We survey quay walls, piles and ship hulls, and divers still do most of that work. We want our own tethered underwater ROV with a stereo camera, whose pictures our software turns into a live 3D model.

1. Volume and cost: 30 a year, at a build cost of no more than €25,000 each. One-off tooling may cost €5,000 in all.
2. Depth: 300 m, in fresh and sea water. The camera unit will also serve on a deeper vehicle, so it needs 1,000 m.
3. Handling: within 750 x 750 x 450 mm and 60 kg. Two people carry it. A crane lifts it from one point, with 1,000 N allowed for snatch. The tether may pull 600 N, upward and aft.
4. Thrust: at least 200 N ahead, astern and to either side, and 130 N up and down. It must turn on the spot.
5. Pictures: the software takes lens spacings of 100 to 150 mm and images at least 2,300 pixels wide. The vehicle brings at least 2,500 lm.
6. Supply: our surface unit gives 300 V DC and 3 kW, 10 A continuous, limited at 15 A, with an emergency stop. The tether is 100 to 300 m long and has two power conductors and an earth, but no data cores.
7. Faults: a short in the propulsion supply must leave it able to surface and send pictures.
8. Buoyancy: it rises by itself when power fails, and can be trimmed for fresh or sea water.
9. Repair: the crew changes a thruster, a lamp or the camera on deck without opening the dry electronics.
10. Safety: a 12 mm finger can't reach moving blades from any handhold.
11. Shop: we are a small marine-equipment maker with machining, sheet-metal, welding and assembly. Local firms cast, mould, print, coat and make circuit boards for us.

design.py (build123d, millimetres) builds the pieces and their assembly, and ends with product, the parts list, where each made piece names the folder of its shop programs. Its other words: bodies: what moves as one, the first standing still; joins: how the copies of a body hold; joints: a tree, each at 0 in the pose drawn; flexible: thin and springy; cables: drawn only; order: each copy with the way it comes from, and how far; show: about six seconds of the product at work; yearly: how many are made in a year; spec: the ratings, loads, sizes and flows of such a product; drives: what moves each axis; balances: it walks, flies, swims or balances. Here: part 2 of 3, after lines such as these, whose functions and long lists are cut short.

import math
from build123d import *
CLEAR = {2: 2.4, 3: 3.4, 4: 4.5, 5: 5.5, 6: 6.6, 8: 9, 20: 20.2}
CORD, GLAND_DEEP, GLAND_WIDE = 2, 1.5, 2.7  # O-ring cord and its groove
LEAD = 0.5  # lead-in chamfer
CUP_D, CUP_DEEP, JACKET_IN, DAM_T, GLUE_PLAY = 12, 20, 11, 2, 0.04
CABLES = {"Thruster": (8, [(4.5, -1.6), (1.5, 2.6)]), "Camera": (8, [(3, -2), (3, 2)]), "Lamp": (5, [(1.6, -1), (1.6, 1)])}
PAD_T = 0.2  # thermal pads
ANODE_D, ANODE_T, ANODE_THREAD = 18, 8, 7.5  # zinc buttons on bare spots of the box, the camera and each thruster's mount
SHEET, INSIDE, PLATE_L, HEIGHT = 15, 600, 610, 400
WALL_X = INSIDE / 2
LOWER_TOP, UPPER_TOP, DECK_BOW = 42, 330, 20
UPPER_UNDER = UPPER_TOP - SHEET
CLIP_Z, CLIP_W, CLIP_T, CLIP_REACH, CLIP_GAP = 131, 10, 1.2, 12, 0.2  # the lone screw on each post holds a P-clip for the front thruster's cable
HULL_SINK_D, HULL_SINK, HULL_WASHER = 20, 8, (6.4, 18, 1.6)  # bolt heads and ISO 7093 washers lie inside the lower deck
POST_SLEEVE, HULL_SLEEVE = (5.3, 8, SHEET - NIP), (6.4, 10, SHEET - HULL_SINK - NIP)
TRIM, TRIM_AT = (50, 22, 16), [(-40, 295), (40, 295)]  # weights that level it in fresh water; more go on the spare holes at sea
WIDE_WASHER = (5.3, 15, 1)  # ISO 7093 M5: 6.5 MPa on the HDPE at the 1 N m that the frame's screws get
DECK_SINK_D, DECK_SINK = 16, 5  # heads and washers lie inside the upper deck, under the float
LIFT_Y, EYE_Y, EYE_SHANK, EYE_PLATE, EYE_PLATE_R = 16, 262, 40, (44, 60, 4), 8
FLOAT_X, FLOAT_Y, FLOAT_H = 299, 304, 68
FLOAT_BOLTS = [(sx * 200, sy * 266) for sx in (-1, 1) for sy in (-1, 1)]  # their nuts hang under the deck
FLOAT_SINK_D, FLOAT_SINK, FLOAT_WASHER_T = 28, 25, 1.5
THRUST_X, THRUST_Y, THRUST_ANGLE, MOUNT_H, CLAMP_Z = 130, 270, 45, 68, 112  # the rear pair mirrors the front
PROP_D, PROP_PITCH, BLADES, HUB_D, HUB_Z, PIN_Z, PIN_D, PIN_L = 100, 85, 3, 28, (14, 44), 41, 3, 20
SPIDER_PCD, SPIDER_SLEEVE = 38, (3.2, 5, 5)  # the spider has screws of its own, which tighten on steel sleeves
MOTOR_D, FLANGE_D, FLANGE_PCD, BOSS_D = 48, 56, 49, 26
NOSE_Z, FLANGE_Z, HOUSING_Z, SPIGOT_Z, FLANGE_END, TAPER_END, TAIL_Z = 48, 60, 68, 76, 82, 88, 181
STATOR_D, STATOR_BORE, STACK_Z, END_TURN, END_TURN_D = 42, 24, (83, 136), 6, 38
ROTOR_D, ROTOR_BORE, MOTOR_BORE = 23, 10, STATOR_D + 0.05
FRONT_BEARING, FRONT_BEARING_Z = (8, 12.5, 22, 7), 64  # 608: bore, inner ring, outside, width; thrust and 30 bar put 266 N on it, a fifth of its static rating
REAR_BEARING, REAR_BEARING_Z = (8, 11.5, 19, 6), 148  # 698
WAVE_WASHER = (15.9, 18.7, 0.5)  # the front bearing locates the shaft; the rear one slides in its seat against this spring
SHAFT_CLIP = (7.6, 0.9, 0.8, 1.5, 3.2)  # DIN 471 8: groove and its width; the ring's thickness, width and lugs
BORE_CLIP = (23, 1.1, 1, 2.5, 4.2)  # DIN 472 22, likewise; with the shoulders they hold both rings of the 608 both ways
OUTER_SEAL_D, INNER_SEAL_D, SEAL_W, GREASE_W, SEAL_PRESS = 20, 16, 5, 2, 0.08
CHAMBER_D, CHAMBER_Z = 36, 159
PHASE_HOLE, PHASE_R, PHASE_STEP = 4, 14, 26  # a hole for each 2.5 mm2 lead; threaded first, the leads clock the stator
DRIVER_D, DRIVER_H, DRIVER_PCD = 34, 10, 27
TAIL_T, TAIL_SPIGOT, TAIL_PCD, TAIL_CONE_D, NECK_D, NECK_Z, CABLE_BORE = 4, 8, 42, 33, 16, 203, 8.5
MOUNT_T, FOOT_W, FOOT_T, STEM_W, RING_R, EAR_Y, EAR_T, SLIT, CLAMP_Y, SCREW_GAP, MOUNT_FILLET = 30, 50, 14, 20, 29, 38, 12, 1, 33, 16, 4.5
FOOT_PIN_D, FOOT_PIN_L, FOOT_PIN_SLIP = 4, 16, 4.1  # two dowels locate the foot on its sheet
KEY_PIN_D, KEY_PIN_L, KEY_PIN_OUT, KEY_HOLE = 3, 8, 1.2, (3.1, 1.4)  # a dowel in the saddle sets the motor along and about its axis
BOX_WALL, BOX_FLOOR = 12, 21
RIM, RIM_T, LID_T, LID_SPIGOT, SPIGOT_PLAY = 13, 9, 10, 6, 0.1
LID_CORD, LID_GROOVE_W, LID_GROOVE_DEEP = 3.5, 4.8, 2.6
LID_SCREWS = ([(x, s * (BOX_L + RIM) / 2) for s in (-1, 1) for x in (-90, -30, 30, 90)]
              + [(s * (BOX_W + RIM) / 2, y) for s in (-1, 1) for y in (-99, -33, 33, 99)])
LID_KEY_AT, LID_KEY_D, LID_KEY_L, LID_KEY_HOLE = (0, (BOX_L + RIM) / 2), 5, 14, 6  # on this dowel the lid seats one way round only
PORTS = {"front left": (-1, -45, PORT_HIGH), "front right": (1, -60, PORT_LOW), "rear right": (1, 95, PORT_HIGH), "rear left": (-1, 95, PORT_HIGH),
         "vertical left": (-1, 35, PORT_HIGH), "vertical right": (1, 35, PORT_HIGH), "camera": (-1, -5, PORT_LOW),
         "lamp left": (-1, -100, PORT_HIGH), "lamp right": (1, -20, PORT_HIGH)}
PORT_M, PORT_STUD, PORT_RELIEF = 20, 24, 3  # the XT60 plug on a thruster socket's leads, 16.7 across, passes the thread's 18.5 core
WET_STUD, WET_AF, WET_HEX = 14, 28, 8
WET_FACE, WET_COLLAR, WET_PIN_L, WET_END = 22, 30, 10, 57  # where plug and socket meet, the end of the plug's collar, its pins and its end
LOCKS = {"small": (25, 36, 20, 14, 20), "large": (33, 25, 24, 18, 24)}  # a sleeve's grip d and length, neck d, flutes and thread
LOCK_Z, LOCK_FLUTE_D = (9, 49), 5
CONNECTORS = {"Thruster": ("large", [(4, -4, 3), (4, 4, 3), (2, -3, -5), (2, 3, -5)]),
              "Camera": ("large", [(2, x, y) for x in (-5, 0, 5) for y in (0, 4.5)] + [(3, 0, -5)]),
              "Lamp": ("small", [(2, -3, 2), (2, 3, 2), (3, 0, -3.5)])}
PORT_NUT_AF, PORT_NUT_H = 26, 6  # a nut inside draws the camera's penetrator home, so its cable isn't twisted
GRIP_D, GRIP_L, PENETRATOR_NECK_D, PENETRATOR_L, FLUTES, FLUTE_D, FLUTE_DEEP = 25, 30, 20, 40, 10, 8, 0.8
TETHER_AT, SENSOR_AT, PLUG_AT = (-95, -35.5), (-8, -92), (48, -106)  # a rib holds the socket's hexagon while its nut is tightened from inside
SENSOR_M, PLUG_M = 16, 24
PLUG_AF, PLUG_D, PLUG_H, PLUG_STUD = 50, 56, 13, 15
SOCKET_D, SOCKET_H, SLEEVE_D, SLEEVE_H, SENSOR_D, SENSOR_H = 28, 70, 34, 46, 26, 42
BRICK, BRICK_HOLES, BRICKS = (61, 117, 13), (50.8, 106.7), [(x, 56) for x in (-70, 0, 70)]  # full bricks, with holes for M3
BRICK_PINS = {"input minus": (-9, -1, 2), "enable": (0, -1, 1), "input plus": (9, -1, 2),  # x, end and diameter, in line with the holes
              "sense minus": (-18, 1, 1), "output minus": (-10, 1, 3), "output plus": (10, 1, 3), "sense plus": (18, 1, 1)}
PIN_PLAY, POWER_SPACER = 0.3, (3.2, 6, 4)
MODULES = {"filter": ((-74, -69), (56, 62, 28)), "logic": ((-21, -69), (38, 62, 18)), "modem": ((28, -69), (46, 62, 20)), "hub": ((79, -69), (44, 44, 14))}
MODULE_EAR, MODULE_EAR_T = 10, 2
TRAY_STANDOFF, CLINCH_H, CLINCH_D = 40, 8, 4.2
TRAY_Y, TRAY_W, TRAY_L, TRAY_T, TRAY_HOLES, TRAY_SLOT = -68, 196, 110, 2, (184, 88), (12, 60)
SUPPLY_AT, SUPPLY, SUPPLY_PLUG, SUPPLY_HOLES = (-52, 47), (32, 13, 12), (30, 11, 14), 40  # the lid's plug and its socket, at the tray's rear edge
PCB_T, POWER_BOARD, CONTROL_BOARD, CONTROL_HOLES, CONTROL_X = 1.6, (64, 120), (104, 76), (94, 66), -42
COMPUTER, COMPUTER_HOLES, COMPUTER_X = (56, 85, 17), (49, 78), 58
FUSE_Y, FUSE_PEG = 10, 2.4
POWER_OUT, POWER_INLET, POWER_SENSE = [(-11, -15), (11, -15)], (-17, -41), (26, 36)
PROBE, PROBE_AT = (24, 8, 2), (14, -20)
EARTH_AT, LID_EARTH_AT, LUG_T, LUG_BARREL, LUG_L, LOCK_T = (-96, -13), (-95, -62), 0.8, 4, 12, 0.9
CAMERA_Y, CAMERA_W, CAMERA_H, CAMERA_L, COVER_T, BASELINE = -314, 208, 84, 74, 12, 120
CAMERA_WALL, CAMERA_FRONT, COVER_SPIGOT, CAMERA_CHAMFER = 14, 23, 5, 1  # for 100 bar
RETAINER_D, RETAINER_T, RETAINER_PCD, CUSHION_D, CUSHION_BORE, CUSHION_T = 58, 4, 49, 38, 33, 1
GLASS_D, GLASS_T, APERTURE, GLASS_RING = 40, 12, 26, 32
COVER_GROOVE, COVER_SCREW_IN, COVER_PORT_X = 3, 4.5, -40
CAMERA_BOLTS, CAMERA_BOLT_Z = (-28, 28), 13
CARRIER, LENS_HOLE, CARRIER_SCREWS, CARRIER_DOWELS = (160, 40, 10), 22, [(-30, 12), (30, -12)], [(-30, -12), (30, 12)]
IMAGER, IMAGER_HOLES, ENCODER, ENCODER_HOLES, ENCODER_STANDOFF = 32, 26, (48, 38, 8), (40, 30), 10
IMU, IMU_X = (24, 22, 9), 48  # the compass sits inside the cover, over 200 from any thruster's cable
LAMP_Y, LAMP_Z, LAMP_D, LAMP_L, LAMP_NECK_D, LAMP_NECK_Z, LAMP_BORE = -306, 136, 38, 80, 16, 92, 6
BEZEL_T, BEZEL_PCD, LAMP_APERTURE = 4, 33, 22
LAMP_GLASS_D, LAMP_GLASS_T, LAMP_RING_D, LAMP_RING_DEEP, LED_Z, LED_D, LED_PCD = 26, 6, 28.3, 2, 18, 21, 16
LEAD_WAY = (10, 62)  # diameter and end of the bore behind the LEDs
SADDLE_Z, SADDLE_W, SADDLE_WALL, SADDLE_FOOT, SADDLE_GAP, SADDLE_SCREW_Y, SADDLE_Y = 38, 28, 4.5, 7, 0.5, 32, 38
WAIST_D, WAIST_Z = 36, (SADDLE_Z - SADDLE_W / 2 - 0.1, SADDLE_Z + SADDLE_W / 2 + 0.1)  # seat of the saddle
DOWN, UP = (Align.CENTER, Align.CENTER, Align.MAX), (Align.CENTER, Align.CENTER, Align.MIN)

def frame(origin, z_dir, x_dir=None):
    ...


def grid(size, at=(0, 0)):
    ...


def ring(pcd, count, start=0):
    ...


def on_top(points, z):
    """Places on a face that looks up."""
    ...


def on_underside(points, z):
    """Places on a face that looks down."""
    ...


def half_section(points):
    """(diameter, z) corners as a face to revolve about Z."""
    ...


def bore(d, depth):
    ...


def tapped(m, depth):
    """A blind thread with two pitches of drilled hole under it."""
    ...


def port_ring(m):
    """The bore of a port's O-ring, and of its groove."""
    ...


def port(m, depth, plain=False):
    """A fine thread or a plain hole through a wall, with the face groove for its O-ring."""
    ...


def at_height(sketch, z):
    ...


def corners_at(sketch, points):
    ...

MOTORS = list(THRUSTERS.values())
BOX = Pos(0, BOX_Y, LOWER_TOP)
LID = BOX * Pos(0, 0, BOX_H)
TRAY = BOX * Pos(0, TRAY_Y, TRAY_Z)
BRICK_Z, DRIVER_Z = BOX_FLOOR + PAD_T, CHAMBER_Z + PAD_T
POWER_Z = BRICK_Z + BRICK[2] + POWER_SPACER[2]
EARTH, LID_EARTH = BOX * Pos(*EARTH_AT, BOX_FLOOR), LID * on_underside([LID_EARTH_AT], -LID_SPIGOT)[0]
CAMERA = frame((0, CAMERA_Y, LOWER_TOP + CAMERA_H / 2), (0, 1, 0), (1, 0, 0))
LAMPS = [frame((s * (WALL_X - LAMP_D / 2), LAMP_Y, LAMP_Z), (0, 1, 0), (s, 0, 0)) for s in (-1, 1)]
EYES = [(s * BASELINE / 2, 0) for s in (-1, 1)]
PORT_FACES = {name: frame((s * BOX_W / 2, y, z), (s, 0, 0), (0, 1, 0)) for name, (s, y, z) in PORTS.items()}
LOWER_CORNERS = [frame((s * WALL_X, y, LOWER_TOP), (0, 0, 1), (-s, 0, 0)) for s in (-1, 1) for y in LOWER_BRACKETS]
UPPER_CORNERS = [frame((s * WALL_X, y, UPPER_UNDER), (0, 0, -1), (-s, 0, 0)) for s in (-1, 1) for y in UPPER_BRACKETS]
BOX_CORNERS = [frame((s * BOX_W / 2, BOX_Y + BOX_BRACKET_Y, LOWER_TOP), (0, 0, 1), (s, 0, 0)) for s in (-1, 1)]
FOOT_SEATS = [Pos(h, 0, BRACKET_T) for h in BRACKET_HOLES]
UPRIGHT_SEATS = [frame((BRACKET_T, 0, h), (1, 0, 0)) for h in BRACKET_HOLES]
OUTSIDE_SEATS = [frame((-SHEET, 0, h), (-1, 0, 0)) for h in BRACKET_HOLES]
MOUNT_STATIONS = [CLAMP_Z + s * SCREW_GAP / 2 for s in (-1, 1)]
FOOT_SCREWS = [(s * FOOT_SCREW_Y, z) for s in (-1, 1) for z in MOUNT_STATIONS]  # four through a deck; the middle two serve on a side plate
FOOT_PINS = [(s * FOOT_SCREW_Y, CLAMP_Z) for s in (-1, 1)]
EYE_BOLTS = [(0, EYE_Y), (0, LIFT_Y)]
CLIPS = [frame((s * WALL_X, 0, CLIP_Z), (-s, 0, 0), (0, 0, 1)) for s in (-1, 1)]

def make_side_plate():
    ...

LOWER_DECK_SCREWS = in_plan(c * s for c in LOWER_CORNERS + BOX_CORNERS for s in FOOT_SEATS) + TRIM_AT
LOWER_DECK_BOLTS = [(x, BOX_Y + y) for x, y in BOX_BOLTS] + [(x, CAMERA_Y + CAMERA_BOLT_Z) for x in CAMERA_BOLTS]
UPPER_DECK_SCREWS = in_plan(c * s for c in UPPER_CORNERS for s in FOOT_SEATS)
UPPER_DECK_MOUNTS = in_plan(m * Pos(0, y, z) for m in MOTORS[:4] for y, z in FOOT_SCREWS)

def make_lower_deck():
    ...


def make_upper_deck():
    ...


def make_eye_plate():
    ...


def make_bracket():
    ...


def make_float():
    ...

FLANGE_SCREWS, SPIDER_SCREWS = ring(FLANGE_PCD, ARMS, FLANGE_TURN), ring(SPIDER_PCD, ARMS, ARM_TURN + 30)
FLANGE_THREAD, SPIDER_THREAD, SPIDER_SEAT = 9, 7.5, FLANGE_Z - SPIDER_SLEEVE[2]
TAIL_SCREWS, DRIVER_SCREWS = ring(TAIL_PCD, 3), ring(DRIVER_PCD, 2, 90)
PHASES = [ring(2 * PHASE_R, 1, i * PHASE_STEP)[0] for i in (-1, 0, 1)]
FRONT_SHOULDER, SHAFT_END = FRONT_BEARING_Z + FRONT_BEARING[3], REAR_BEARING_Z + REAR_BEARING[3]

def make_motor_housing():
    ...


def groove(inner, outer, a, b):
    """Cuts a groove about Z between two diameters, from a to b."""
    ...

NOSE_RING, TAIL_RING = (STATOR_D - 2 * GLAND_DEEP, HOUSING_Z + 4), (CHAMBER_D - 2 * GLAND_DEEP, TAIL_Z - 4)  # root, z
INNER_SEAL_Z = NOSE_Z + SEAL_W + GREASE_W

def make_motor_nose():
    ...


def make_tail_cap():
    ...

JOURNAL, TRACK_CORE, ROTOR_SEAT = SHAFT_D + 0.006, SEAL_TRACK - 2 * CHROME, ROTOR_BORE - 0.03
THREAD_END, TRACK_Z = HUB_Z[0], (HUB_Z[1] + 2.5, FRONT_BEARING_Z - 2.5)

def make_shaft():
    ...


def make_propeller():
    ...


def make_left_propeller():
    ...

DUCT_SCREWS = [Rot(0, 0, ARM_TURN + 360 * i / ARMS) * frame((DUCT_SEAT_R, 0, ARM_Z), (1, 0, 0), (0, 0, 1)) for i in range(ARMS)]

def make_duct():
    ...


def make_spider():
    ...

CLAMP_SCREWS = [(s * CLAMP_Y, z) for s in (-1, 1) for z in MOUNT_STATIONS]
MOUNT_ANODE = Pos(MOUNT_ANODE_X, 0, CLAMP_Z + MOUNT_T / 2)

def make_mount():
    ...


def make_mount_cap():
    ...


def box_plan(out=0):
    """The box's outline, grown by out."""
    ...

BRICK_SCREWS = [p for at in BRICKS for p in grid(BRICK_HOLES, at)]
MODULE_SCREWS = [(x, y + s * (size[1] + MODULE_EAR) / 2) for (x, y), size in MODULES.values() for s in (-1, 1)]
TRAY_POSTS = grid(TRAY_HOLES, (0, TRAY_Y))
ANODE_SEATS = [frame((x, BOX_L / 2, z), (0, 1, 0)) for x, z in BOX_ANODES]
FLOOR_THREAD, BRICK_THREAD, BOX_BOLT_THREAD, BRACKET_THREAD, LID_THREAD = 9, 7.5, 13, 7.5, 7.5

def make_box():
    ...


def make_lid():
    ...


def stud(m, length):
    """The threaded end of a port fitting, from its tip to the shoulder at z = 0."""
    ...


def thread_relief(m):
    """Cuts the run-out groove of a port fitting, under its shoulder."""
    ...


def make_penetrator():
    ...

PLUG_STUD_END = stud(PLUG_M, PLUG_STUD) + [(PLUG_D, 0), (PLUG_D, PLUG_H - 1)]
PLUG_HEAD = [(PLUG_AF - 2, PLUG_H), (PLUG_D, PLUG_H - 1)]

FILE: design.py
def plug_hexagon():
    with BuildSketch() as hexagon:
        RegularPolygon(PLUG_AF / 2, 6, major_radius=False)
    return hexagon.sketch


def make_service_plug():
    with BuildPart() as plug:
        revolve(half_section([(0, -PLUG_STUD)] + PLUG_STUD_END + [PLUG_HEAD[0], (0, PLUG_H)]), Axis.Z)
        thread_relief(PLUG_M)
        extrude(plug_hexagon(), PLUG_STUD, both=True, mode=Mode.INTERSECT)
    return plug.part


TRAY_CLINCHES = grid(CONTROL_HOLES, (CONTROL_X, 0)) + grid(COMPUTER_HOLES, (COMPUTER_X, 0))
SUPPLY_SCREWS = ring(SUPPLY_HOLES, 2)
TRAY_THREADS = [(SUPPLY_AT[0] + x, SUPPLY_AT[1] + y) for x, y in SUPPLY_SCREWS]


def tray_shape():
    with BuildSketch() as tray:
        RectangleRounded(TRAY_W, TRAY_L, 6)
        with Locations(((CONTROL_X + CONTROL_BOARD[0] / 2 + COMPUTER_X - COMPUTER[0] / 2) / 2, 5)):
            SlotOverall(TRAY_SLOT[1], TRAY_SLOT[0], rotation=90, mode=Mode.SUBTRACT)
        with Locations(*grid(TRAY_HOLES)):
            Circle(CLEAR[4] / 2, mode=Mode.SUBTRACT)
    return tray.sketch


def make_tray():
    with BuildPart() as tray:
        extrude(tray_shape(), TRAY_T)
        with Locations(*on_top(TRAY_CLINCHES, TRAY_T)):
            bore(CLINCH_D, TRAY_T)
        with Locations(*on_top(TRAY_THREADS, TRAY_T)):
            bore(3, TRAY_T)
    return tray.part


def make_board(size, holes, hole_d):
    with BuildPart() as board:
        with BuildSketch():
            RectangleRounded(*size, 3)
            with Locations(*grid(holes)):
                Circle(hole_d / 2, mode=Mode.SUBTRACT)
        extrude(amount=PCB_T)
    return board.part


CONVERTER_PINS = {name: ((x, end * BRICK_HOLES[1] / 2), d) for name, (x, end, d) in BRICK_PINS.items()}


def make_power_board():
    with BuildPart() as board:
        add(make_board(POWER_BOARD, BRICK_HOLES, 3.2))
        for at, d in CONVERTER_PINS.values():
            with Locations((*at, PCB_T)):
                bore(d + PIN_PLAY, PCB_T)
        with Locations(*[(x, FUSE_Y, PCB_T) for x, _ in POWER_OUT]):
            bore(FUSE_PEG, PCB_T)
    return board.part


def make_control_board():
    return make_board(CONTROL_BOARD, CONTROL_HOLES, 3.2)


# ---- Stereo camera ----
def camera_plan(out=0):
    """The housing's outline, grown by out."""
    with BuildSketch() as plan:
        SlotOverall(CAMERA_W + 2 * out, CAMERA_H + 2 * out)
    return plan.sketch


RETAINER_SCREWS = ring(RETAINER_PCD, 6, 30)
PORT_SCREWS = [(x + u, v) for x, _ in EYES for u, v in RETAINER_SCREWS]
GLASS_SEAT = RETAINER_T + CUSHION_T + GLASS_T
COVER_END_X, COVER_SCREW_R = (CAMERA_W - CAMERA_H) / 2, CAMERA_H / 2 - COVER_SCREW_IN
COVER_SCREWS = ([(x, s * COVER_SCREW_R) for s in (-1, 1) for x in (-COVER_END_X, 0, COVER_END_X)]
                + [(s * (COVER_END_X + COVER_SCREW_R), 0) for s in (-1, 1)])
COVER_RING = COVER_GROOVE - CAMERA_WALL
IMU_SCREWS = [(IMU_X, s * (IMU[1] + MODULE_EAR) / 2) for s in (-1, 1)]


def make_camera_housing():
    with BuildPart() as housing:
        extrude(camera_plan(), CAMERA_L)
        chamfer(housing.edges().group_by(Axis.Z)[0], CAMERA_CHAMFER)
        extrude(at_height(camera_plan(-CAMERA_WALL), CAMERA_FRONT), CAMERA_L, mode=Mode.SUBTRACT)
        extrude(at_height(camera_plan(COVER_RING + GLAND_WIDE / 2) - camera_plan(COVER_RING - GLAND_WIDE / 2), CAMERA_L), -GLAND_DEEP, mode=Mode.SUBTRACT)
        with Locations(*on_underside(EYES, 0)):
            bore(RETAINER_D + 0.2, RETAINER_T)
            bore(GLASS_D + 0.4, GLASS_SEAT)
            bore(APERTURE, CAMERA_FRONT)
        with BuildSketch(Plane.XY.offset(GLASS_SEAT)):
            with Locations(*EYES):
                Circle((GLASS_RING + GLAND_WIDE) / 2)
                Circle((GLASS_RING - GLAND_WIDE) / 2, mode=Mode.SUBTRACT)
        extrude(amount=GLAND_DEEP, mode=Mode.SUBTRACT)
        with Locations(*on_underside(PORT_SCREWS, RETAINER_T)):
            tapped(3, 7)
        with Locations(*on_top(COVER_SCREWS, CAMERA_L)):
            tapped(3, 9)
        with Locations(*on_top(CARRIER_SCREWS, CAMERA_FRONT)):
            tapped(4, 7)
        with Locations(*on_top(CARRIER_DOWELS, CAMERA_FRONT)):
            bore(3, 8)
        with Locations(*[frame((x, CAMERA_H / 2, CAMERA_BOLT_Z), (0, 1, 0)) for x in CAMERA_BOLTS]):
            tapped(6, BOX_BOLT_THREAD)
    return housing.part


def make_camera_cover():
    with BuildPart() as cover:
        extrude(camera_plan(), COVER_T)
        chamfer(cover.edges().group_by(Axis.Z)[-1], CAMERA_CHAMFER)
        extrude(camera_plan(-CAMERA_WALL - SPIGOT_PLAY), -COVER_SPIGOT)
        chamfer(cover.edges().group_by(Axis.Z)[0], LEAD)
        with Locations(*on_top(COVER_SCREWS, COVER_T)):
            bore(CLEAR[3], COVER_T)
        with Locations((COVER_PORT_X, 0, COVER_T)):
            port(PORT_M, COVER_T + COVER_SPIGOT, plain=True)
        with Locations(*on_underside(IMU_SCREWS, -COVER_SPIGOT)):
            tapped(4, LID_THREAD)
        with Locations((0, 0, COVER_T)):
            tapped(4, ANODE_THREAD)
    return cover.part


RETAINER_OUTSIDE = [(RETAINER_D - 2 * LEAD, 0), (RETAINER_D, LEAD), (RETAINER_D, RETAINER_T)]
RETAINER_BORE = [(CUSHION_D + 0.2, 0), (CUSHION_D + 0.2, RETAINER_T)]


def make_retainer():
    with BuildPart() as retainer:
        revolve(half_section(RETAINER_OUTSIDE + RETAINER_BORE[::-1]), Axis.Z)
        with Locations(*on_top(RETAINER_SCREWS, RETAINER_T)):
            bore(CLEAR[3], RETAINER_T)
    return retainer.part


CUSHION_OUTSIDE = [(CUSHION_D, 0), (CUSHION_D, RETAINER_T), (GLASS_D + 0.2, RETAINER_T), (GLASS_D + 0.2, RETAINER_T + CUSHION_T)]
CUSHION_INSIDE = [(CUSHION_BORE + 2 * LEAD, 0), (CUSHION_BORE, LEAD), (CUSHION_BORE, RETAINER_T + CUSHION_T)]


def make_cushion():
    with BuildPart() as cushion:
        revolve(half_section(CUSHION_OUTSIDE + CUSHION_INSIDE[::-1]), Axis.Z)
    return cushion.part


IMAGER_SCREWS = [(x + s * IMAGER_HOLES / 2, s * IMAGER_HOLES / 2) for x, _ in EYES for s in (-1, 1)]
ENCODER_POSTS, DOWEL_SLIP = grid(ENCODER_HOLES), 3.05


def carrier_shape():
    with BuildSketch() as carrier:
        RectangleRounded(*CARRIER[:2], 6)
        with Locations(*EYES):
            Circle(LENS_HOLE / 2, mode=Mode.SUBTRACT)
    return carrier.sketch


def make_carrier():
    with BuildPart() as carrier:
        extrude(carrier_shape(), CARRIER[2])
        for points, d in ((IMAGER_SCREWS, 2), (ENCODER_POSTS, 3), (CARRIER_SCREWS, CLEAR[4]), (CARRIER_DOWELS, DOWEL_SLIP)):
            with Locations(*on_top(points, CARRIER[2])):
                bore(d, CARRIER[2])
    return carrier.part


# ---- Lamp ----
BEZEL_SCREWS, LED_SCREWS = ring(BEZEL_PCD, 6), ring(LED_PCD, 2)
LAMP_SEAT = BEZEL_T + LAMP_GLASS_T + 0.1
LAMP_FRONT = [(LAMP_D - 2 * LEAD, BEZEL_T), (LAMP_D, BEZEL_T + LEAD), (LAMP_D, LAMP_L - 4)]
LAMP_REAR = [(LAMP_NECK_D - 2, LAMP_NECK_Z), (LAMP_NECK_D, LAMP_NECK_Z - 1), (LAMP_NECK_D, LAMP_L), (LAMP_D - 8, LAMP_L), (LAMP_D, LAMP_L - 4)]
LAMP_CAVITY = [(LAMP_RING_D, BEZEL_T), (LAMP_RING_D, BEZEL_T + LAMP_RING_DEEP), (LAMP_GLASS_D + 0.2, BEZEL_T + LAMP_RING_DEEP),
               (LAMP_GLASS_D + 0.2, LAMP_SEAT), (LAMP_APERTURE, LAMP_SEAT), (LAMP_APERTURE, LED_Z)]
BEZEL_OUTSIDE = [(LAMP_D - 2 * LEAD, 0), (LAMP_D, LEAD), (LAMP_D, BEZEL_T)]
BEZEL_BORE = [(LAMP_APERTURE + 2, 0), (LAMP_APERTURE, 1), (LAMP_APERTURE, BEZEL_T)]


def make_lamp_body():
    with BuildPart() as body:
        revolve(half_section(LAMP_FRONT + LAMP_REAR[-2::-1] + [(LAMP_BORE, LAMP_NECK_Z), (LAMP_BORE, LED_Z)] + LAMP_CAVITY[::-1]), Axis.Z)
        groove(WAIST_D, LAMP_D, *WAIST_Z)
        with Locations((0, 0, LAMP_NECK_Z)):
            bore(CUP_D, CUP_DEEP)
        with Locations(*on_underside([(0, 0)], LED_Z)):
            bore(LEAD_WAY[0], LEAD_WAY[1] - LED_Z)
        with Locations(*on_underside(BEZEL_SCREWS, BEZEL_T), *on_underside(LED_SCREWS, LED_Z)):
            tapped(2, 5)
    return body.part


def make_lamp_bezel():
    with BuildPart() as bezel:
        revolve(half_section(BEZEL_OUTSIDE + BEZEL_BORE[::-1]), Axis.Z)
        with Locations(*on_top(BEZEL_SCREWS, BEZEL_T)):
            bore(CLEAR[2], BEZEL_T)
    return bezel.part


SADDLE_SOLE = LAMP_D / 2 - SADDLE_GAP  # stands off the plate, so the screws squeeze the lamp


def saddle_shape():
    outer = LAMP_D / 2 + SADDLE_WALL
    with BuildSketch() as saddle:
        Circle(outer)
        Rectangle(SADDLE_SOLE, 2 * outer, align=(Align.MIN, Align.CENTER))
        with Locations((SADDLE_SOLE - SADDLE_FOOT / 2, 0)):
            Rectangle(SADDLE_FOOT, 2 * SADDLE_Y)
        fillet(corners_at(saddle, [(SADDLE_SOLE - SADDLE_FOOT, s * outer) for s in (-1, 1)]), MOUNT_FILLET)
        Circle(WAIST_D / 2, mode=Mode.SUBTRACT)
        Rectangle(LAMP_D, WAIST_D, align=(Align.MIN, Align.CENTER), mode=Mode.SUBTRACT)
    return saddle.sketch


def make_lamp_saddle():
    with BuildPart() as saddle:
        extrude(at_height(saddle_shape(), SADDLE_Z), SADDLE_W / 2, both=True)
        with Locations(*[frame((SADDLE_SOLE, s * SADDLE_SCREW_Y, SADDLE_Z), (1, 0, 0)) for s in (-1, 1)]):
            bore(CLEAR[5], SADDLE_FOOT)
    return saddle.part


# ---- Standard parts ----
CAP_HEAD = {2: (3.8, 2, 1.5), 3: (5.5, 3, 2.5), 4: (7, 4, 3), 5: (8.5, 5, 4), 6: (10, 6, 5)}  # ISO 4762: d, height, key
BUTTON_HEAD = {2: (4, 1.6, 1.3), 2.9: (5.5, 2.4, 2), 3: (5.7, 1.65, 2), 4: (7.6, 2.2, 2.5), 5: (9.5, 2.75, 3)}  # ISO 7380; the pan heads of 2 and 2.9 have a cross recess
NYLOC = {4: (7, 3.2, 5), 5: (8, 4.7, 6.2), 6: (10, 5.2, 7), 8: (13, 6.8, 9.2)}  # ISO 10511: across flats, hexagon, height


def hexagon(af, z):
    with BuildSketch(Plane.XY.offset(z)) as shape:
        RegularPolygon(af / 2, 6, major_radius=False)
    return shape.sketch


def make_screw(m, length, heads=BUTTON_HEAD):
    d, h, key = heads[m]
    with BuildPart() as screw:
        Cylinder(d / 2, h, align=UP)
        fillet(screw.edges().group_by(Axis.Z)[-1], 0.1 * h if heads is CAP_HEAD else 0.75 * h)
        Cylinder(m / 2, length, align=DOWN)
        extrude(hexagon(key, h), -0.55 * h, mode=Mode.SUBTRACT)
    return screw.part


def make_nut(m):
    af, flats, height = NYLOC[m]
    with BuildPart() as nut:
        extrude(hexagon(af, 0), flats)
        Cylinder(0.46 * af, height, align=UP)
        Hole(m / 2)
    return nut.part


def make_port_nut():
    with BuildPart() as nut:
        extrude(hexagon(PORT_NUT_AF, 0), PORT_NUT_H)
        Hole(PORT_M / 2)
    return nut.part


def make_ring(bore_d, d, h):
    """A washer, a bearing's ring, or with no bore a pin or a glass disc."""
    with BuildPart() as part:
        Cylinder(d / 2, h, align=UP)
        if bore_d:
            Hole(bore_d / 2)
    return part.part


def make_bearing(bore_d, inner_d, d, width):
    """A ball bearing's inner ring with its raceway, and its outer ring with the row of balls as a torus."""
    pitch_r, ball_r = (bore_d + d) / 4, 0.14 * (d - bore_d)
    with BuildPart() as inner:
        add(make_ring(bore_d, inner_d, width))
        with Locations((0, 0, width / 2)):
            Torus(pitch_r, ball_r + 0.03, mode=Mode.SUBTRACT)
    with BuildPart() as outer:
        add(make_ring(inner_d + 0.5, d, width))
        with Locations((0, 0, width / 2)):
            Torus(pitch_r, ball_r)
    return inner.part, outer.part


def make_shaft_circlip():
    root, _, thick, width, lug = SHAFT_CLIP
    with BuildPart() as clip:
        with BuildSketch():
            with Locations((0, 0.2 * width)):
                Circle(root / 2 + 0.8 * width)
            Rectangle(2 * lug, root, align=(Align.CENTER, Align.MAX))
            Circle(root / 2 + lug, mode=Mode.INTERSECT)
            Circle(root / 2, mode=Mode.SUBTRACT)
            Rectangle(1.8, root, align=(Align.CENTER, Align.MAX), mode=Mode.SUBTRACT)
            with PolarLocations(root / 2 + lug - 1.2, 2, -110, 40, endpoint=True):
                Circle(0.6, mode=Mode.SUBTRACT)
        extrude(amount=thick)
    return clip.part


def make_bore_circlip():
    root, _, thick, width, lug = BORE_CLIP
    with BuildPart() as clip:
        with BuildSketch():
            Circle(root / 2)
            with Locations((0, -0.2 * width)):
                Circle(root / 2 - 0.8 * width, mode=Mode.SUBTRACT)
            with PolarLocations(root / 2 - lug / 2, 2, -118, 56, endpoint=True):
                Circle(lug / 2 - 0.1)
                Circle(1, mode=Mode.SUBTRACT)
            Rectangle(5.1, root, align=(Align.CENTER, Align.MAX), mode=Mode.SUBTRACT)
        extrude(amount=thick)
    return clip.part


def make_o_ring(bore_d, cord=CORD):
    with BuildPart() as o_ring:
        Torus((bore_d + cord) / 2, cord / 2)
    return o_ring.part


def make_laid_o_ring(plan, cord):
    """An O-ring as it lies in a groove that isn't round."""
    path = plan.wires()[0]
    with BuildPart() as o_ring:
        with BuildSketch(Plane(path @ 0, z_dir=path % 0)):
            Circle(cord / 2)
        sweep(path=path)
    return o_ring.part


def make_standoff(m, length, stud_l):
    with BuildPart() as standoff:
        extrude(hexagon({3: 5.5, 4: 7}[m], 0), length)
        Cylinder(m / 2, stud_l, align=DOWN)
        with Locations((0, 0, length)):
            bore(m, 2 * m)
    return standoff.part


def make_trim_weight():
    with BuildPart() as weight:
        Box(*TRIM, align=UP)
        fillet(weight.edges().filter_by(Axis.Z), 3)
        Hole(CLEAR[5] / 2)
    return weight.part


def make_eye_bolt():
    with BuildPart() as bolt:  # M8 with a long shank
        Cylinder(4, EYE_SHANK, align=DOWN)
        Cone(10, 5, 6, align=UP)
        with Locations(Location((0, 0, 18), (0, 90, 0))):
            Torus(14, 4)
    return bolt.part


CLIP_LOOP_R = CABLES["Thruster"][0] / 2 + CLIP_T
CLIP_LEGS = 2 * CLIP_T + CLIP_GAP

def make_cable_clip():
    """A nylon P-clip, with its screw at the origin and its cable along y."""
    with BuildPart() as clip:
        with BuildSketch(Plane.XZ):
            with Locations((-CLIP_REACH, CLIP_LOOP_R)):
                Circle(CLIP_LOOP_R)
            with Locations((-CLIP_REACH, 0)):
                Rectangle(CLIP_REACH + CLIP_W / 2, CLIP_LEGS, align=(Align.MIN, Align.MIN))
            with Locations((-CLIP_REACH, CLIP_LOOP_R)):
                Circle(CLIP_LOOP_R - CLIP_T, mode=Mode.SUBTRACT)
            with Locations((-CLIP_REACH + 0.5, CLIP_T)):
                Rectangle(CLIP_REACH + CLIP_W, CLIP_GAP, align=(Align.MIN, Align.MIN), mode=Mode.SUBTRACT)
        extrude(amount=CLIP_W / 2, both=True)
        fillet(clip.edges().filter_by(Axis.Z).group_by(Axis.X)[-1], 0.4 * CLIP_W)
        with Locations((0, 0, CLIP_LEGS)):
            bore(CLEAR[4], CLIP_LEGS)
    return clip.part


# ---- Wet-mate connectors ----
def make_wet_socket(kind):
    size, contacts = CONNECTORS[kind]
    m = LOCKS[size][-1]
    with BuildPart() as socket:
        revolve(half_section([(0, -WET_STUD)] + stud(PORT_M, WET_STUD)[:2] + [(PORT_M, WET_HEX / 2), (0, WET_HEX / 2)]), Axis.Z)
        extrude(hexagon(WET_AF, 0), WET_HEX)
        revolve(half_section([(0, WET_HEX), (m, WET_HEX), (m, WET_FACE - 1), (m - 2, WET_FACE), (0, WET_FACE)]), Axis.Z)
        for d, x, y in contacts:
            with Locations((x, y, WET_FACE)):
                bore(d, WET_PIN_L + 1)
    return socket.part


def plug_body(size):
    return LOCKS[size][2] - 6


def make_wet_plug(kind):
    """The rubber plug that is moulded on a cable's end."""
    size, contacts = CONNECTORS[kind]
    collar, body = LOCKS[size][-1] - 3, plug_body(size)
    with BuildPart() as plug:
        revolve(half_section([(0, WET_FACE), (collar, WET_FACE), (collar, WET_COLLAR), (body, WET_COLLAR), (body, LOCK_Z[1]),
                              (CABLES[kind][0] + 2, WET_END), (0, WET_END)]), Axis.Z)
        for d, x, y in contacts:
            with Locations((x, y, WET_FACE)):
                Cylinder(d / 2, WET_PIN_L, align=DOWN)
        chamfer(plug.edges().group_by(Axis.Z)[0], LEAD)
    return plug.part


def make_locking_sleeve(size):
    grip_d, grip_l, neck_d, flutes, m = LOCKS[size]
    (start, end), way = LOCK_Z, plug_body(size) + 0.4
    step = start + grip_l
    with BuildPart() as sleeve:
        revolve(half_section([(m, start), (grip_d - 2 * LEAD, start), (grip_d, start + LEAD), (grip_d, step - 1), (grip_d - 2, step), (neck_d, step),
                              (neck_d, end - 1), (neck_d - 2, end), (way, end), (way, WET_COLLAR), (m, WET_COLLAR)]), Axis.Z)
        with Locations(*on_top(ring(grip_d + LOCK_FLUTE_D - 2 * FLUTE_DEEP, flutes), step)):
            bore(LOCK_FLUTE_D, grip_l)
    return sleeve.part


# ---- Bought units ----
def make_potting(kind):
    """Resin as it sets round the jacket's end and round the cores beyond it."""
    jacket, cores = CABLES[kind]
    with BuildPart() as potting:
        Cylinder((CUP_D - GLUE_PLAY) / 2, CUP_DEEP - DAM_T, align=DOWN)
        bore(jacket, JACKET_IN)
        for d, x in cores:
            with Locations((x, 0)):
                bore(d, CUP_DEEP)
    return potting.part


def make_dam(kind):
    with BuildPart() as dam:
        Cylinder(CUP_D / 2, DAM_T, align=UP)
        for d, x in CABLES[kind][1]:
            with Locations((x, 0)):
                Hole(d / 2)
    return dam.part


def make_pad(part, z=0):
    """A thermal pad, cut to the face with which a part lies on it."""
    with BuildPart() as pad:
        extrude(part.faces().filter_by(Plane.XY).sort_by(lambda f: abs(f.center().Z - z))[0], PAD_T, dir=(0, 0, 1))
    return pad.part


def make_ring_terminal():
    with BuildPart() as terminal:
        with BuildSketch():
            Circle(4.25)
            Rectangle(LUG_L - 4, LUG_BARREL - 0.6, align=(Align.MIN, Align.CENTER))
            Circle(4.3 / 2, mode=Mode.SUBTRACT)
        extrude(amount=LUG_T)
        with BuildSketch(Plane.YZ.offset(LUG_L)):
            with Locations((0, LUG_BARREL / 2 + 0.1)):
                Circle(LUG_BARREL / 2)
                Circle(LUG_BARREL / 2 - LUG_T, mode=Mode.SUBTRACT)
        extrude(amount=-5)
    return terminal.part


def make_stator():
    a, b = STACK_Z
    inner = STATOR_BORE + 1
    with BuildPart() as stator:
        revolve(half_section([(inner, a - END_TURN), (END_TURN_D, a - END_TURN), (END_TURN_D, a), (STATOR_D, a), (STATOR_D, b), (END_TURN_D, b),
                              (END_TURN_D, b + END_TURN), (inner, b + END_TURN), (inner, b), (STATOR_BORE, b), (STATOR_BORE, a), (inner, a)]), Axis.Z)
    return stator.part


def make_driver():
    with BuildPart() as driver:
        Cylinder(DRIVER_D / 2, 2, align=UP)
        Box(20, 19, DRIVER_H, align=UP)
        with Locations(*on_top(DRIVER_SCREWS, 2)):
            bore(CLEAR[3], 2)
        with Locations(*on_top(PHASES, 2)):
            bore(PHASE_HOLE, 2)
    return driver.part


def make_converter():
    with BuildPart() as brick:
        Box(*BRICK, align=UP)
        with Locations(*on_top(grid(BRICK_HOLES), BRICK[2])):
            bore(CLEAR[3], BRICK[2])
        for at, d in CONVERTER_PINS.values():
            with Locations(at):
                Cylinder(d / 2, BRICK[2] + POWER_SPACER[2] + PCB_T + 1.5, align=UP)
    return brick.part


def make_module(width, length, height):
    with BuildPart() as module:
        Box(width, length, height, align=UP)
        fillet(module.edges().filter_by(Axis.Z), 3)
        Box(16, length + 2 * MODULE_EAR, MODULE_EAR_T, align=UP)
        with Locations(*[(0, s * (length + MODULE_EAR) / 2, MODULE_EAR_T) for s in (-1, 1)]):
            bore(CLEAR[4], MODULE_EAR_T)
    return module.part


def make_supply_plug():
    """A flanged socket with the lid's plug in it."""
    with BuildPart() as plug:
        Box(*SUPPLY, align=UP)
        Box(SUPPLY_HOLES + 8, SUPPLY[1], MODULE_EAR_T, align=UP)
        with Locations((0, 0, SUPPLY[2])):
            Box(*SUPPLY_PLUG, align=UP)
        with Locations(*on_top(SUPPLY_SCREWS, MODULE_EAR_T)):
            bore(CLEAR[3], MODULE_EAR_T)
    return plug.part


def make_leak_probe():
    with BuildPart() as probe:
        Box(*PROBE, align=UP)
    return probe.part


def make_bought_board(size, holes):
    """A board with a heat sink over its chips."""
    with BuildPart() as board:
        add(make_board(size[:2], holes, 3.2))
        Box(holes[0] - 10, holes[1] - 10, size[2], align=UP)
    return board.part


def make_imager():
    with BuildPart() as imager:
        Box(IMAGER, IMAGER, PCB_T, align=UP)
        Cylinder(10, 6, align=DOWN)
        Cylinder(8.5, 13, align=DOWN)
        with Locations((0, 0, -4.5)):
            Sphere(10, arc_size2=-58)  # the lens's front element
        with Locations(*[(s * IMAGER_HOLES / 2, s * IMAGER_HOLES / 2, PCB_T) for s in (-1, 1)]):
            bore(CLEAR[2], PCB_T)
    return imager.part


def make_led_module():
    with BuildPart() as led:
        Cylinder(LED_D / 2, PCB_T, align=DOWN)
        with Locations(*on_top(ring(13, 2, 60) + ring(13, 2, 120), -PCB_T)):
            Cone(3.1, 2, 4, align=DOWN)
        with Locations(*on_top(LED_SCREWS, 0)):
            bore(CLEAR[2], PCB_T)
        bore(4, PCB_T)
    return led.part


def make_port_unit(m, stud_l, d, height, spigot=0):
    """A sensor or socket that goes into the lid, with a hexagon at its foot."""
    with BuildPart() as unit:
        Cylinder(d / 2 - 0.5, height, align=UP)
        chamfer(unit.edges().group_by(Axis.Z)[-1], 2)
        extrude(hexagon(d, 0), 8)
        Cylinder(m / 2, stud_l, align=DOWN)
        if spigot:
            Cylinder(10, height + spigot, align=UP)
    return unit.part


def make_tether_plug():
    with BuildPart() as plug:
        Cylinder(SLEEVE_D / 2, SLEEVE_H, align=UP)
        chamfer(plug.edges().filter_by(GeomType.CIRCLE), 3)
        with Locations(Rot(180, 0, 0)):
            bore(20, 16)
    return plug.part


FRAME_CORNERS = LOWER_CORNERS + UPPER_CORNERS
PORT_KINDS = [{"lamp": "Lamp", "camera": "Camera"}.get(name.split()[0], "Thruster") for name in PORTS]
PORT_PLACES = [BOX * face for face in PORT_FACES.values()]
PENETRATOR = CAMERA * Pos(COVER_PORT_X, 0, CAMERA_L + COVER_T)
TETHER, SENSOR, SERVICE = (LID * Pos(*at, LID_T) for at in (TETHER_AT, SENSOR_AT, PLUG_AT))
COVER = CAMERA * Pos(0, 0, CAMERA_L)
IN_SEAT = Pos(0, 0, CORD / 2 - GLAND_DEEP)
CARRIER_BACK = CAMERA_FRONT + CARRIER[2]
FLIP = Rot(180, 0, 0)
CUPS = {"Thruster": [(f"Tail cap-{i + 1}", motor * Pos(0, 0, NECK_Z)) for i, motor in enumerate(MOTORS)],
        "Camera": [("Penetrator-1", PENETRATOR * Pos(0, 0, PENETRATOR_L))],
        "Lamp": [(f"Lamp body-{i + 1}", lamp * Pos(0, 0, LAMP_NECK_Z)) for i, lamp in enumerate(LAMPS)]}
ANODES = [motor * MOUNT_ANODE for motor in MOTORS] + [BOX * seat for seat in ANODE_SEATS] + [COVER * Pos(0, 0, COVER_T)]

if __name__ == "__main__":
    def each(places, piece, spots=(Pos(),)):
        return [place * spot * piece for place in places for spot in spots]

    def along(z):
        return [Pos(0, 0, z)]

    def cups(kind):
        return [place for _, place in CUPS[kind]]

    def ports(*kinds):
        return [place for place, kind in zip(PORT_PLACES, PORT_KINDS) if kind in kinds]

    m3x6, m3x8, m3x10, m3x12, m3x16, m3x20, m3x25 = (make_screw(3, length, CAP_HEAD) for length in (6, 8, 10, 12, 16, 20, 25))
    m4x8, m5x25, m5x30, m2x6 = make_screw(4, 8), make_screw(5, 25), make_screw(5, 30), make_screw(2, 6)
    m5_washer, wide_washer, m5_nut = make_ring(5.3, 10, 1), make_ring(*WIDE_WASHER), make_nut(5)
    (front_inner, front_outer), (rear_inner, rear_outer) = make_bearing(*FRONT_BEARING), make_bearing(*REAR_BEARING)
    float_seat, sunk, lower_under = UPPER_TOP + FLOAT_H - FLOAT_SINK, UPPER_TOP - DECK_SINK, LOWER_TOP - SHEET
    lower_feet = [corner * seat for corner in LOWER_CORNERS + BOX_CORNERS for seat in FOOT_SEATS]
    eye_tops, eye_unders = on_top(EYE_BOLTS, UPPER_TOP), on_underside(EYE_BOLTS, UPPER_UNDER)
    posts = [motor * frame((MOUNT_H + SHEET, 0, z), (1, 0, 0)) for motor in MOTORS[4:] for z in MOUNT_STATIONS]
    hull_seats = on_underside(LOWER_DECK_BOLTS, lower_under + HULL_SINK)
    assembly = Compound(children=[
        Pos(0, 0, LOWER_TOP - SHEET) * make_lower_deck(),  # Lower deck-1
        Pos(0, 0, UPPER_UNDER) * make_upper_deck(),  # Upper deck-1
        *each([frame((x, 0, 0), (1, 0, 0), (0, 1, 0)) for x in (-WALL_X - SHEET, WALL_X)], make_side_plate()),  # Side plate
        *each(FRAME_CORNERS + BOX_CORNERS, make_bracket()),  # Bracket
        *each(lower_feet, m5_washer),  # Deck washer
        *each(lower_feet, m5x30, along(1)),  # Deck screw
        *each(on_top(UPPER_DECK_SCREWS, sunk + WIDE_WASHER[2]), make_screw(5, 20)),  # Upper deck screw
        *each(on_underside(LOWER_DECK_SCREWS, lower_under), wide_washer),  # Lower deck washer
        *each(on_underside(LOWER_DECK_SCREWS, lower_under - WIDE_WASHER[2]), m5_nut),  # Lower deck nut
        *each(on_top(UPPER_DECK_SCREWS + UPPER_DECK_MOUNTS, sunk), wide_washer),  # Upper deck washer
        *each(UPPER_CORNERS, m5_nut, FOOT_SEATS),  # Upper deck nut
        *each(FRAME_CORNERS, m5x25, OUTSIDE_SEATS),  # Plate screw
        *each(FRAME_CORNERS, m5_nut, UPRIGHT_SEATS),  # Plate nut
        *each(BOX_CORNERS, make_screw(5, 8), UPRIGHT_SEATS),  # Box bracket screw
        Pos(0, 0, UPPER_TOP) * make_float(),  # Float-1
        *each(on_top(FLOAT_BOLTS, float_seat), make_ring(6.4, 25, FLOAT_WASHER_T)),  # Float washer
        *each(on_top(FLOAT_BOLTS, float_seat + FLOAT_WASHER_T), make_screw(6, 70, CAP_HEAD)),  # Float bolt
        *each(on_underside(FLOAT_BOLTS, UPPER_UNDER), make_ring(6.4, 18, 1.6)),  # Float nut washer
        *each(on_underside(FLOAT_BOLTS, UPPER_UNDER - 1.6), make_nut(6)),  # Float nut
        *each(eye_tops + eye_unders, make_eye_plate()),  # Eye plate
        eye_tops[0] * Pos(0, 0, EYE_PLATE[2]) * make_eye_bolt(),  # Tether eye-1
        eye_tops[1] * Pos(0, 0, EYE_PLATE[2]) * make_eye_bolt(),  # Lifting eye-1
        *each(eye_unders, make_ring(8.4, 24, 2), along(EYE_PLATE[2])),  # Eye washer
        *each(eye_unders, make_nut(8), along(EYE_PLATE[2] + 2)),  # Eye nut
        *each(on_top(TRIM_AT, LOWER_TOP), make_trim_weight()),  # Trim weight
        *each(on_top(TRIM_AT, LOWER_TOP + TRIM[2]), make_screw(5, 40)),  # Trim screw
        *each(hull_seats, make_ring(*HULL_SLEEVE), along(HULL_SINK - SHEET)),  # Hull sleeve
        *each(hull_seats, make_ring(*HULL_WASHER)),  # Hull washer
        *each(hull_seats, make_screw(6, 20, CAP_HEAD), along(HULL_WASHER[2])),  # Hull bolt
        *each(CLIPS, make_cable_clip()),  # Cable clip
        *each(CLIPS, make_screw(4, 25), on_underside([(0, 0)], -SHEET)),  # Clip screw
        *each(CLIPS, make_ring(4.3, 9, 0.8), along(CLIP_LEGS)),  # Clip washer
        *each(CLIPS, make_nut(4), along(CLIP_LEGS + 0.8)),  # Clip nut
        *each(ANODES, make_ring(CLEAR[4], ANODE_D, ANODE_T)),  # Anode
        *each(ANODES, make_screw(4, 14, CAP_HEAD), along(ANODE_T)),  # Anode screw

        *each(MOTORS, make_motor_housing()),  # Motor housing
        *each(MOTORS, make_motor_nose()),  # Motor nose
        *each(MOTORS, make_tail_cap()),  # Tail cap
        *each(MOTORS, make_stator()),  # Stator
        *each(MOTORS, make_ring(ROTOR_BORE, ROTOR_D, STACK_Z[1] - STACK_Z[0]), along(STACK_Z[0])),  # Rotor
        *each(MOTORS, make_shaft()),  # Shaft
        *each(MOTORS, front_inner, along(FRONT_BEARING_Z)),  # Front bearing inner
        *each(MOTORS, front_outer, along(FRONT_BEARING_Z)),  # Front bearing outer
        *each(MOTORS, rear_inner, along(REAR_BEARING_Z)),  # Rear bearing inner
        *each(MOTORS, rear_outer, along(REAR_BEARING_Z)),  # Rear bearing outer
        *each(MOTORS, make_ring(*WAVE_WASHER), along(SHAFT_END)),  # Wave washer
        *each(MOTORS, make_shaft_circlip(), along(FRONT_BEARING_Z - SHAFT_CLIP[2])),  # Shaft circlip
        *each(MOTORS, make_bore_circlip(), along(FRONT_SHOULDER)),  # Bore circlip
        *each(MOTORS, make_ring(TRACK_CORE, INNER_SEAL_D + SEAL_PRESS, SEAL_W), along(INNER_SEAL_Z)),  # Shaft seal
        *each(MOTORS, make_ring(TRACK_CORE, OUTER_SEAL_D + SEAL_PRESS, SEAL_W), along(NOSE_Z)),  # Outer shaft seal
        *each(MOTORS, make_o_ring(NOSE_RING[0]), along(NOSE_RING[1])),  # Nose O-ring
        *each(MOTORS, make_o_ring(TAIL_RING[0]), along(TAIL_RING[1])),  # Tail O-ring
        *each(MOTORS, make_pad(make_driver()), along(CHAMBER_Z)),  # Driver pad
        *each(MOTORS, make_driver(), along(DRIVER_Z)),  # Motor driver
        *each(MOTORS, m3x8, on_top(DRIVER_SCREWS, DRIVER_Z + 2)),  # Driver screw
        *each(MOTORS, m3x10, on_top(TAIL_SCREWS, TAIL_Z + TAIL_T)),  # Tail screw
        *each(MOTORS, make_spider()),  # Spider
        *each(MOTORS, m3x16, on_underside(FLANGE_SCREWS, FLANGE_Z)),  # Nose screw
        *each(MOTORS, make_ring(*SPIDER_SLEEVE), on_top(SPIDER_SCREWS, SPIDER_SEAT)),  # Spider sleeve
        *each(MOTORS, make_ring(3.2, 7, 0.5), on_underside(SPIDER_SCREWS, SPIDER_SEAT)),  # Spider washer
        *each(MOTORS, m3x12, on_underside(SPIDER_SCREWS, SPIDER_SEAT - 0.5)),  # Spider screw
        *each(MOTORS, make_ring(0, PIN_D, PIN_L), [frame((0, -PIN_L / 2, PIN_Z), (0, 1, 0))]),  # Drive pin
        *each(MOTORS[0::2], make_propeller()),  # Right-hand propeller
        *each(MOTORS[1::2], make_left_propeller()),  # Left-hand propeller
        *each(MOTORS, wide_washer, [Pos(0, 0, THREAD_END) * FLIP]),  # Propeller washer
        *each(MOTORS, m5_nut, [Pos(0, 0, THREAD_END - WIDE_WASHER[2]) * FLIP]),  # Propeller nut
        *each(MOTORS, make_duct()),  # Duct
        *each(MOTORS, make_screw(2.9, 9.5), DUCT_SCREWS),  # Duct screw
        *each(MOTORS, make_mount()),  # Thruster mount
        *each(MOTORS, make_mount_cap(), [Rot(0, 0, 180)]),  # Mount cap
        *each(MOTORS, make_ring(0, KEY_PIN_D, KEY_PIN_L), [frame((MOTOR_D / 2 - KEY_PIN_OUT, 0, CLAMP_Z), (1, 0, 0))]),  # Saddle pin
        *each(MOTORS, make_ring(0, FOOT_PIN_D, FOOT_PIN_L), [frame((MOUNT_H - FOOT_PIN_L / 2, y, z), (1, 0, 0)) for y, z in FOOT_PINS]),  # Foot pin
        *each(MOTORS, make_screw(4, 30, CAP_HEAD), [frame((-EAR_T, y, z), (-1, 0, 0)) for y, z in CLAMP_SCREWS]),  # Clamp screw
        *each(MOTORS, make_nut(4), [frame((EAR_T, y, z), (1, 0, 0), (0, 0, 1)) for y, z in CLAMP_SCREWS]),  # Clamp nut
        *each(on_top(UPPER_DECK_MOUNTS, sunk + WIDE_WASHER[2]), make_screw(5, 35)),  # Mount screw
        *each(MOTORS[:4], m5_nut, [frame((MOUNT_H - FOOT_T, y, z), (-1, 0, 0), (0, 0, 1)) for y, z in FOOT_SCREWS]),  # Mount nut
        *each(posts, make_ring(*POST_SLEEVE), along(-SHEET)),  # Post sleeve
        *each(posts, wide_washer),  # Post washer
        *each(posts, m5x30, along(WIDE_WASHER[2])),  # Post screw

        BOX * make_box(),  # Box-1
        LID * make_lid(),  # Lid-1
        LID * Pos(0, 0, LID_CORD / 2 - LID_GROOVE_DEEP) * make_laid_o_ring(box_plan(-BOX_WALL / 2), LID_CORD),  # Lid O-ring-1
        *each([LID], m5_washer, on_top(LID_SCREWS, LID_T)),  # Lid washer
        *each([LID], make_screw(5, 20, CAP_HEAD), on_top(LID_SCREWS, LID_T + 1)),  # Lid screw
        LID * Pos(*LID_KEY_AT, -RIM_T) * make_ring(0, LID_KEY_D, LID_KEY_L),  # Lid dowel-1
        *each(ports("Thruster"), make_wet_socket("Thruster")),  # Thruster socket
        *each(ports("Camera"), make_wet_socket("Camera")),  # Camera socket
        *each(ports("Lamp"), make_wet_socket("Lamp")),  # Lamp socket
        *each(ports("Thruster"), make_wet_plug("Thruster")),  # Thruster plug
        *each(ports("Camera"), make_wet_plug("Camera")),  # Camera plug
        *each(ports("Lamp"), make_wet_plug("Lamp")),  # Lamp plug
        *each(ports("Thruster", "Camera"), make_locking_sleeve("large")),  # Large locking sleeve
        *each(ports("Lamp"), make_locking_sleeve("small")),  # Small locking sleeve
        *each(PORT_PLACES + [PENETRATOR], make_o_ring(port_ring(PORT_M)), [IN_SEAT]),  # Port O-ring
        SENSOR * IN_SEAT * make_o_ring(port_ring(SENSOR_M)),  # Sensor O-ring-1
        TETHER * IN_SEAT * make_o_ring(port_ring(PORT_M)),  # Socket O-ring-1
        SERVICE * IN_SEAT * make_o_ring(port_ring(PLUG_M)),  # Plug O-ring-1
        TETHER * make_port_unit(PORT_M, PORT_STUD, SOCKET_D, SOCKET_H, 14),  # Tether socket-1
        TETHER * FLIP * Pos(0, 0, LID_T + LID_SPIGOT) * make_port_nut(),  # Socket nut-1
        TETHER * Pos(0, 0, SOCKET_H) * make_tether_plug(),  # Tether dummy plug-1
        SENSOR * make_port_unit(SENSOR_M, LID_T + LID_SPIGOT, SENSOR_D, SENSOR_H),  # Depth sensor-1
        SERVICE * make_service_plug(),  # Service plug-1
        *each([EARTH, LID_EARTH], make_ring_terminal()),  # Earth lug
        *each([EARTH, LID_EARTH], make_ring(4.1, 7.6, LOCK_T), along(LUG_T)),  # Earth lock washer
        *each([EARTH, LID_EARTH], m4x8, along(LUG_T + LOCK_T)),  # Earth screw
        *each([BOX], make_pad(make_converter()), on_top(BRICKS, BOX_FLOOR)),  # Converter pad
        *each([BOX], make_converter(), on_top(BRICKS, BRICK_Z)),  # Converter
        *each([BOX], make_ring(*POWER_SPACER), on_top(BRICK_SCREWS, BRICK_Z + BRICK[2])),  # Power spacer
        *each([BOX], make_power_board(), on_top(BRICKS, POWER_Z)),  # Power board
        *each([BOX], m3x25, on_top(BRICK_SCREWS, POWER_Z + PCB_T)),  # Power board screw
        BOX * Pos(*MODULES["filter"][0], BOX_FLOOR) * make_module(*MODULES["filter"][1]),  # Input filter-1
        BOX * Pos(*MODULES["logic"][0], BOX_FLOOR) * make_module(*MODULES["logic"][1]),  # Logic converter-1
        BOX * Pos(*MODULES["modem"][0], BOX_FLOOR) * make_module(*MODULES["modem"][1]),  # Tether modem-1
        BOX * Pos(*MODULES["hub"][0], BOX_FLOOR) * make_module(*MODULES["hub"][1]),  # Ethernet hub-1
        BOX * Pos(*PROBE_AT, BOX_FLOOR) * make_leak_probe(),  # Leak probe-1
        *each([BOX], m4x8, on_top(MODULE_SCREWS, BOX_FLOOR + MODULE_EAR_T)),  # Module screw
        *each([BOX], make_standoff(4, TRAY_STANDOFF, 8), on_top(TRAY_POSTS, BOX_FLOOR)),  # Tray standoff
        TRAY * make_tray(),  # Tray-1
        *each([TRAY], m4x8, on_top(grid(TRAY_HOLES), TRAY_T)),  # Tray screw
        *each([TRAY], make_ring(3, CLINCH_D, CLINCH_H), on_top(TRAY_CLINCHES, 0)),  # Clinch standoff
        TRAY * Pos(CONTROL_X, 0, CLINCH_H) * make_control_board(),  # Control board-1
        TRAY * Pos(COMPUTER_X, 0, CLINCH_H) * make_bought_board(COMPUTER, COMPUTER_HOLES),  # Computer-1
        *each([TRAY], m3x6, on_top(TRAY_CLINCHES, CLINCH_H + PCB_T)),  # Board screw
        TRAY * Pos(*SUPPLY_AT, TRAY_T) * make_supply_plug(),  # Supply plug-1
        *each([TRAY], m3x6, on_top(TRAY_THREADS, TRAY_T + MODULE_EAR_T)),  # Supply plug screw

        CAMERA * make_camera_housing(),  # Camera housing-1

        COVER * make_camera_cover(),  # Camera cover-1
        COVER * IN_SEAT * make_laid_o_ring(camera_plan(COVER_RING), CORD),  # Cover O-ring-1
        PENETRATOR * make_penetrator(),  # Penetrator-1
        PENETRATOR * FLIP * Pos(0, 0, COVER_T + COVER_SPIGOT) * make_port_nut(),  # Port nut-1
        *each([CAMERA], m3x20, on_top(COVER_SCREWS, CAMERA_L + COVER_T)),  # Cover screw
        *each([CAMERA * p for p in on_underside(EYES, GLASS_SEAT)], make_o_ring(GLASS_RING - CORD), [IN_SEAT]),  # Window O-ring
        *each([CAMERA], make_ring(0, GLASS_D, GLASS_T), on_top(EYES, GLASS_SEAT - GLASS_T)),  # Camera window
        *each([CAMERA], make_cushion(), on_top(EYES, 0)),  # Window cushion
        *each([CAMERA], make_retainer(), on_top(EYES, 0)),  # Window retainer
        *each([CAMERA], make_screw(3, 10), on_underside(PORT_SCREWS, 0)),  # Retainer screw
        CAMERA * Pos(0, 0, CAMERA_FRONT) * make_carrier(),  # Sensor carrier-1
        *each([CAMERA], make_ring(0, 3, 12), on_top(CARRIER_DOWELS, CAMERA_FRONT - 6)),  # Carrier dowel
        *each([CAMERA], make_screw(4, 16, CAP_HEAD), on_top(CARRIER_SCREWS, CARRIER_BACK)),  # Carrier screw
        *each([CAMERA], make_imager(), on_top(EYES, CARRIER_BACK)),  # Image sensor
        *each([CAMERA], m2x6, on_top(IMAGER_SCREWS, CARRIER_BACK + PCB_T)),  # Sensor screw
        *each([CAMERA], make_standoff(3, ENCODER_STANDOFF, 6), on_top(ENCODER_POSTS, CARRIER_BACK)),  # Video standoff
        CAMERA * Pos(0, 0, CARRIER_BACK + ENCODER_STANDOFF) * make_bought_board(ENCODER, ENCODER_HOLES),  # Video board-1
        *each([CAMERA], m3x6, on_top(ENCODER_POSTS, CARRIER_BACK + ENCODER_STANDOFF + PCB_T)),  # Video board screw
        COVER * Pos(IMU_X, 0, -COVER_SPIGOT) * FLIP * make_module(*IMU),  # Inertial unit-1
        *each([COVER], m4x8, on_underside(IMU_SCREWS, -COVER_SPIGOT - MODULE_EAR_T)),  # Inertial unit screw

        *each(LAMPS, make_lamp_body()),  # Lamp body
        *each(LAMPS, make_pad(make_led_module()), along(LED_Z - PAD_T)),  # LED pad
        *each(LAMPS, make_led_module(), along(LED_Z - PAD_T)),  # LED module
        *each(LAMPS, m2x6, on_underside(LED_SCREWS, LED_Z - PAD_T - PCB_T)),  # LED screw
        *each(LAMPS, make_ring(0, LAMP_GLASS_D, LAMP_GLASS_T), along(LAMP_SEAT - LAMP_GLASS_T)),  # Lamp window
        *each(LAMPS, make_o_ring(LAMP_GLASS_D, 1.5), along(BEZEL_T + LAMP_RING_DEEP - 0.75)),  # Lamp O-ring
        *each(LAMPS, make_lamp_bezel()),  # Lamp bezel
        *each(LAMPS, make_screw(2, 8), on_underside(BEZEL_SCREWS, 0)),  # Bezel screw
        *each(LAMPS, make_lamp_saddle()),  # Lamp saddle
        *each(LAMPS, m5x30, [frame((LAMP_D / 2 + SHEET, s * SADDLE_SCREW_Y, SADDLE_Z), (1, 0, 0)) for s in (-1, 1)]),  # Saddle screw
        *each(LAMPS, m5_nut, [frame((SADDLE_SOLE - SADDLE_FOOT, s * SADDLE_SCREW_Y, SADDLE_Z), (-1, 0, 0), (0, 0, 1)) for s in (-1, 1)]),  # Saddle nut

        *each(cups("Thruster"), make_potting("Thruster")),  # Thruster cable potting
        *each(cups("Camera"), make_potting("Camera")),  # Camera cable potting
        *each(cups("Lamp"), make_potting("Lamp")),  # Lamp cable potting
        *each(cups("Thruster"), make_dam("Thruster"), along(-CUP_DEEP)),  # Thruster cable dam
        *each(cups("Camera"), make_dam("Camera"), along(-CUP_DEEP)),  # Camera cable dam
        *each(cups("Lamp"), make_dam("Lamp"), along(-CUP_DEEP)),  # Lamp cable dam
    ])
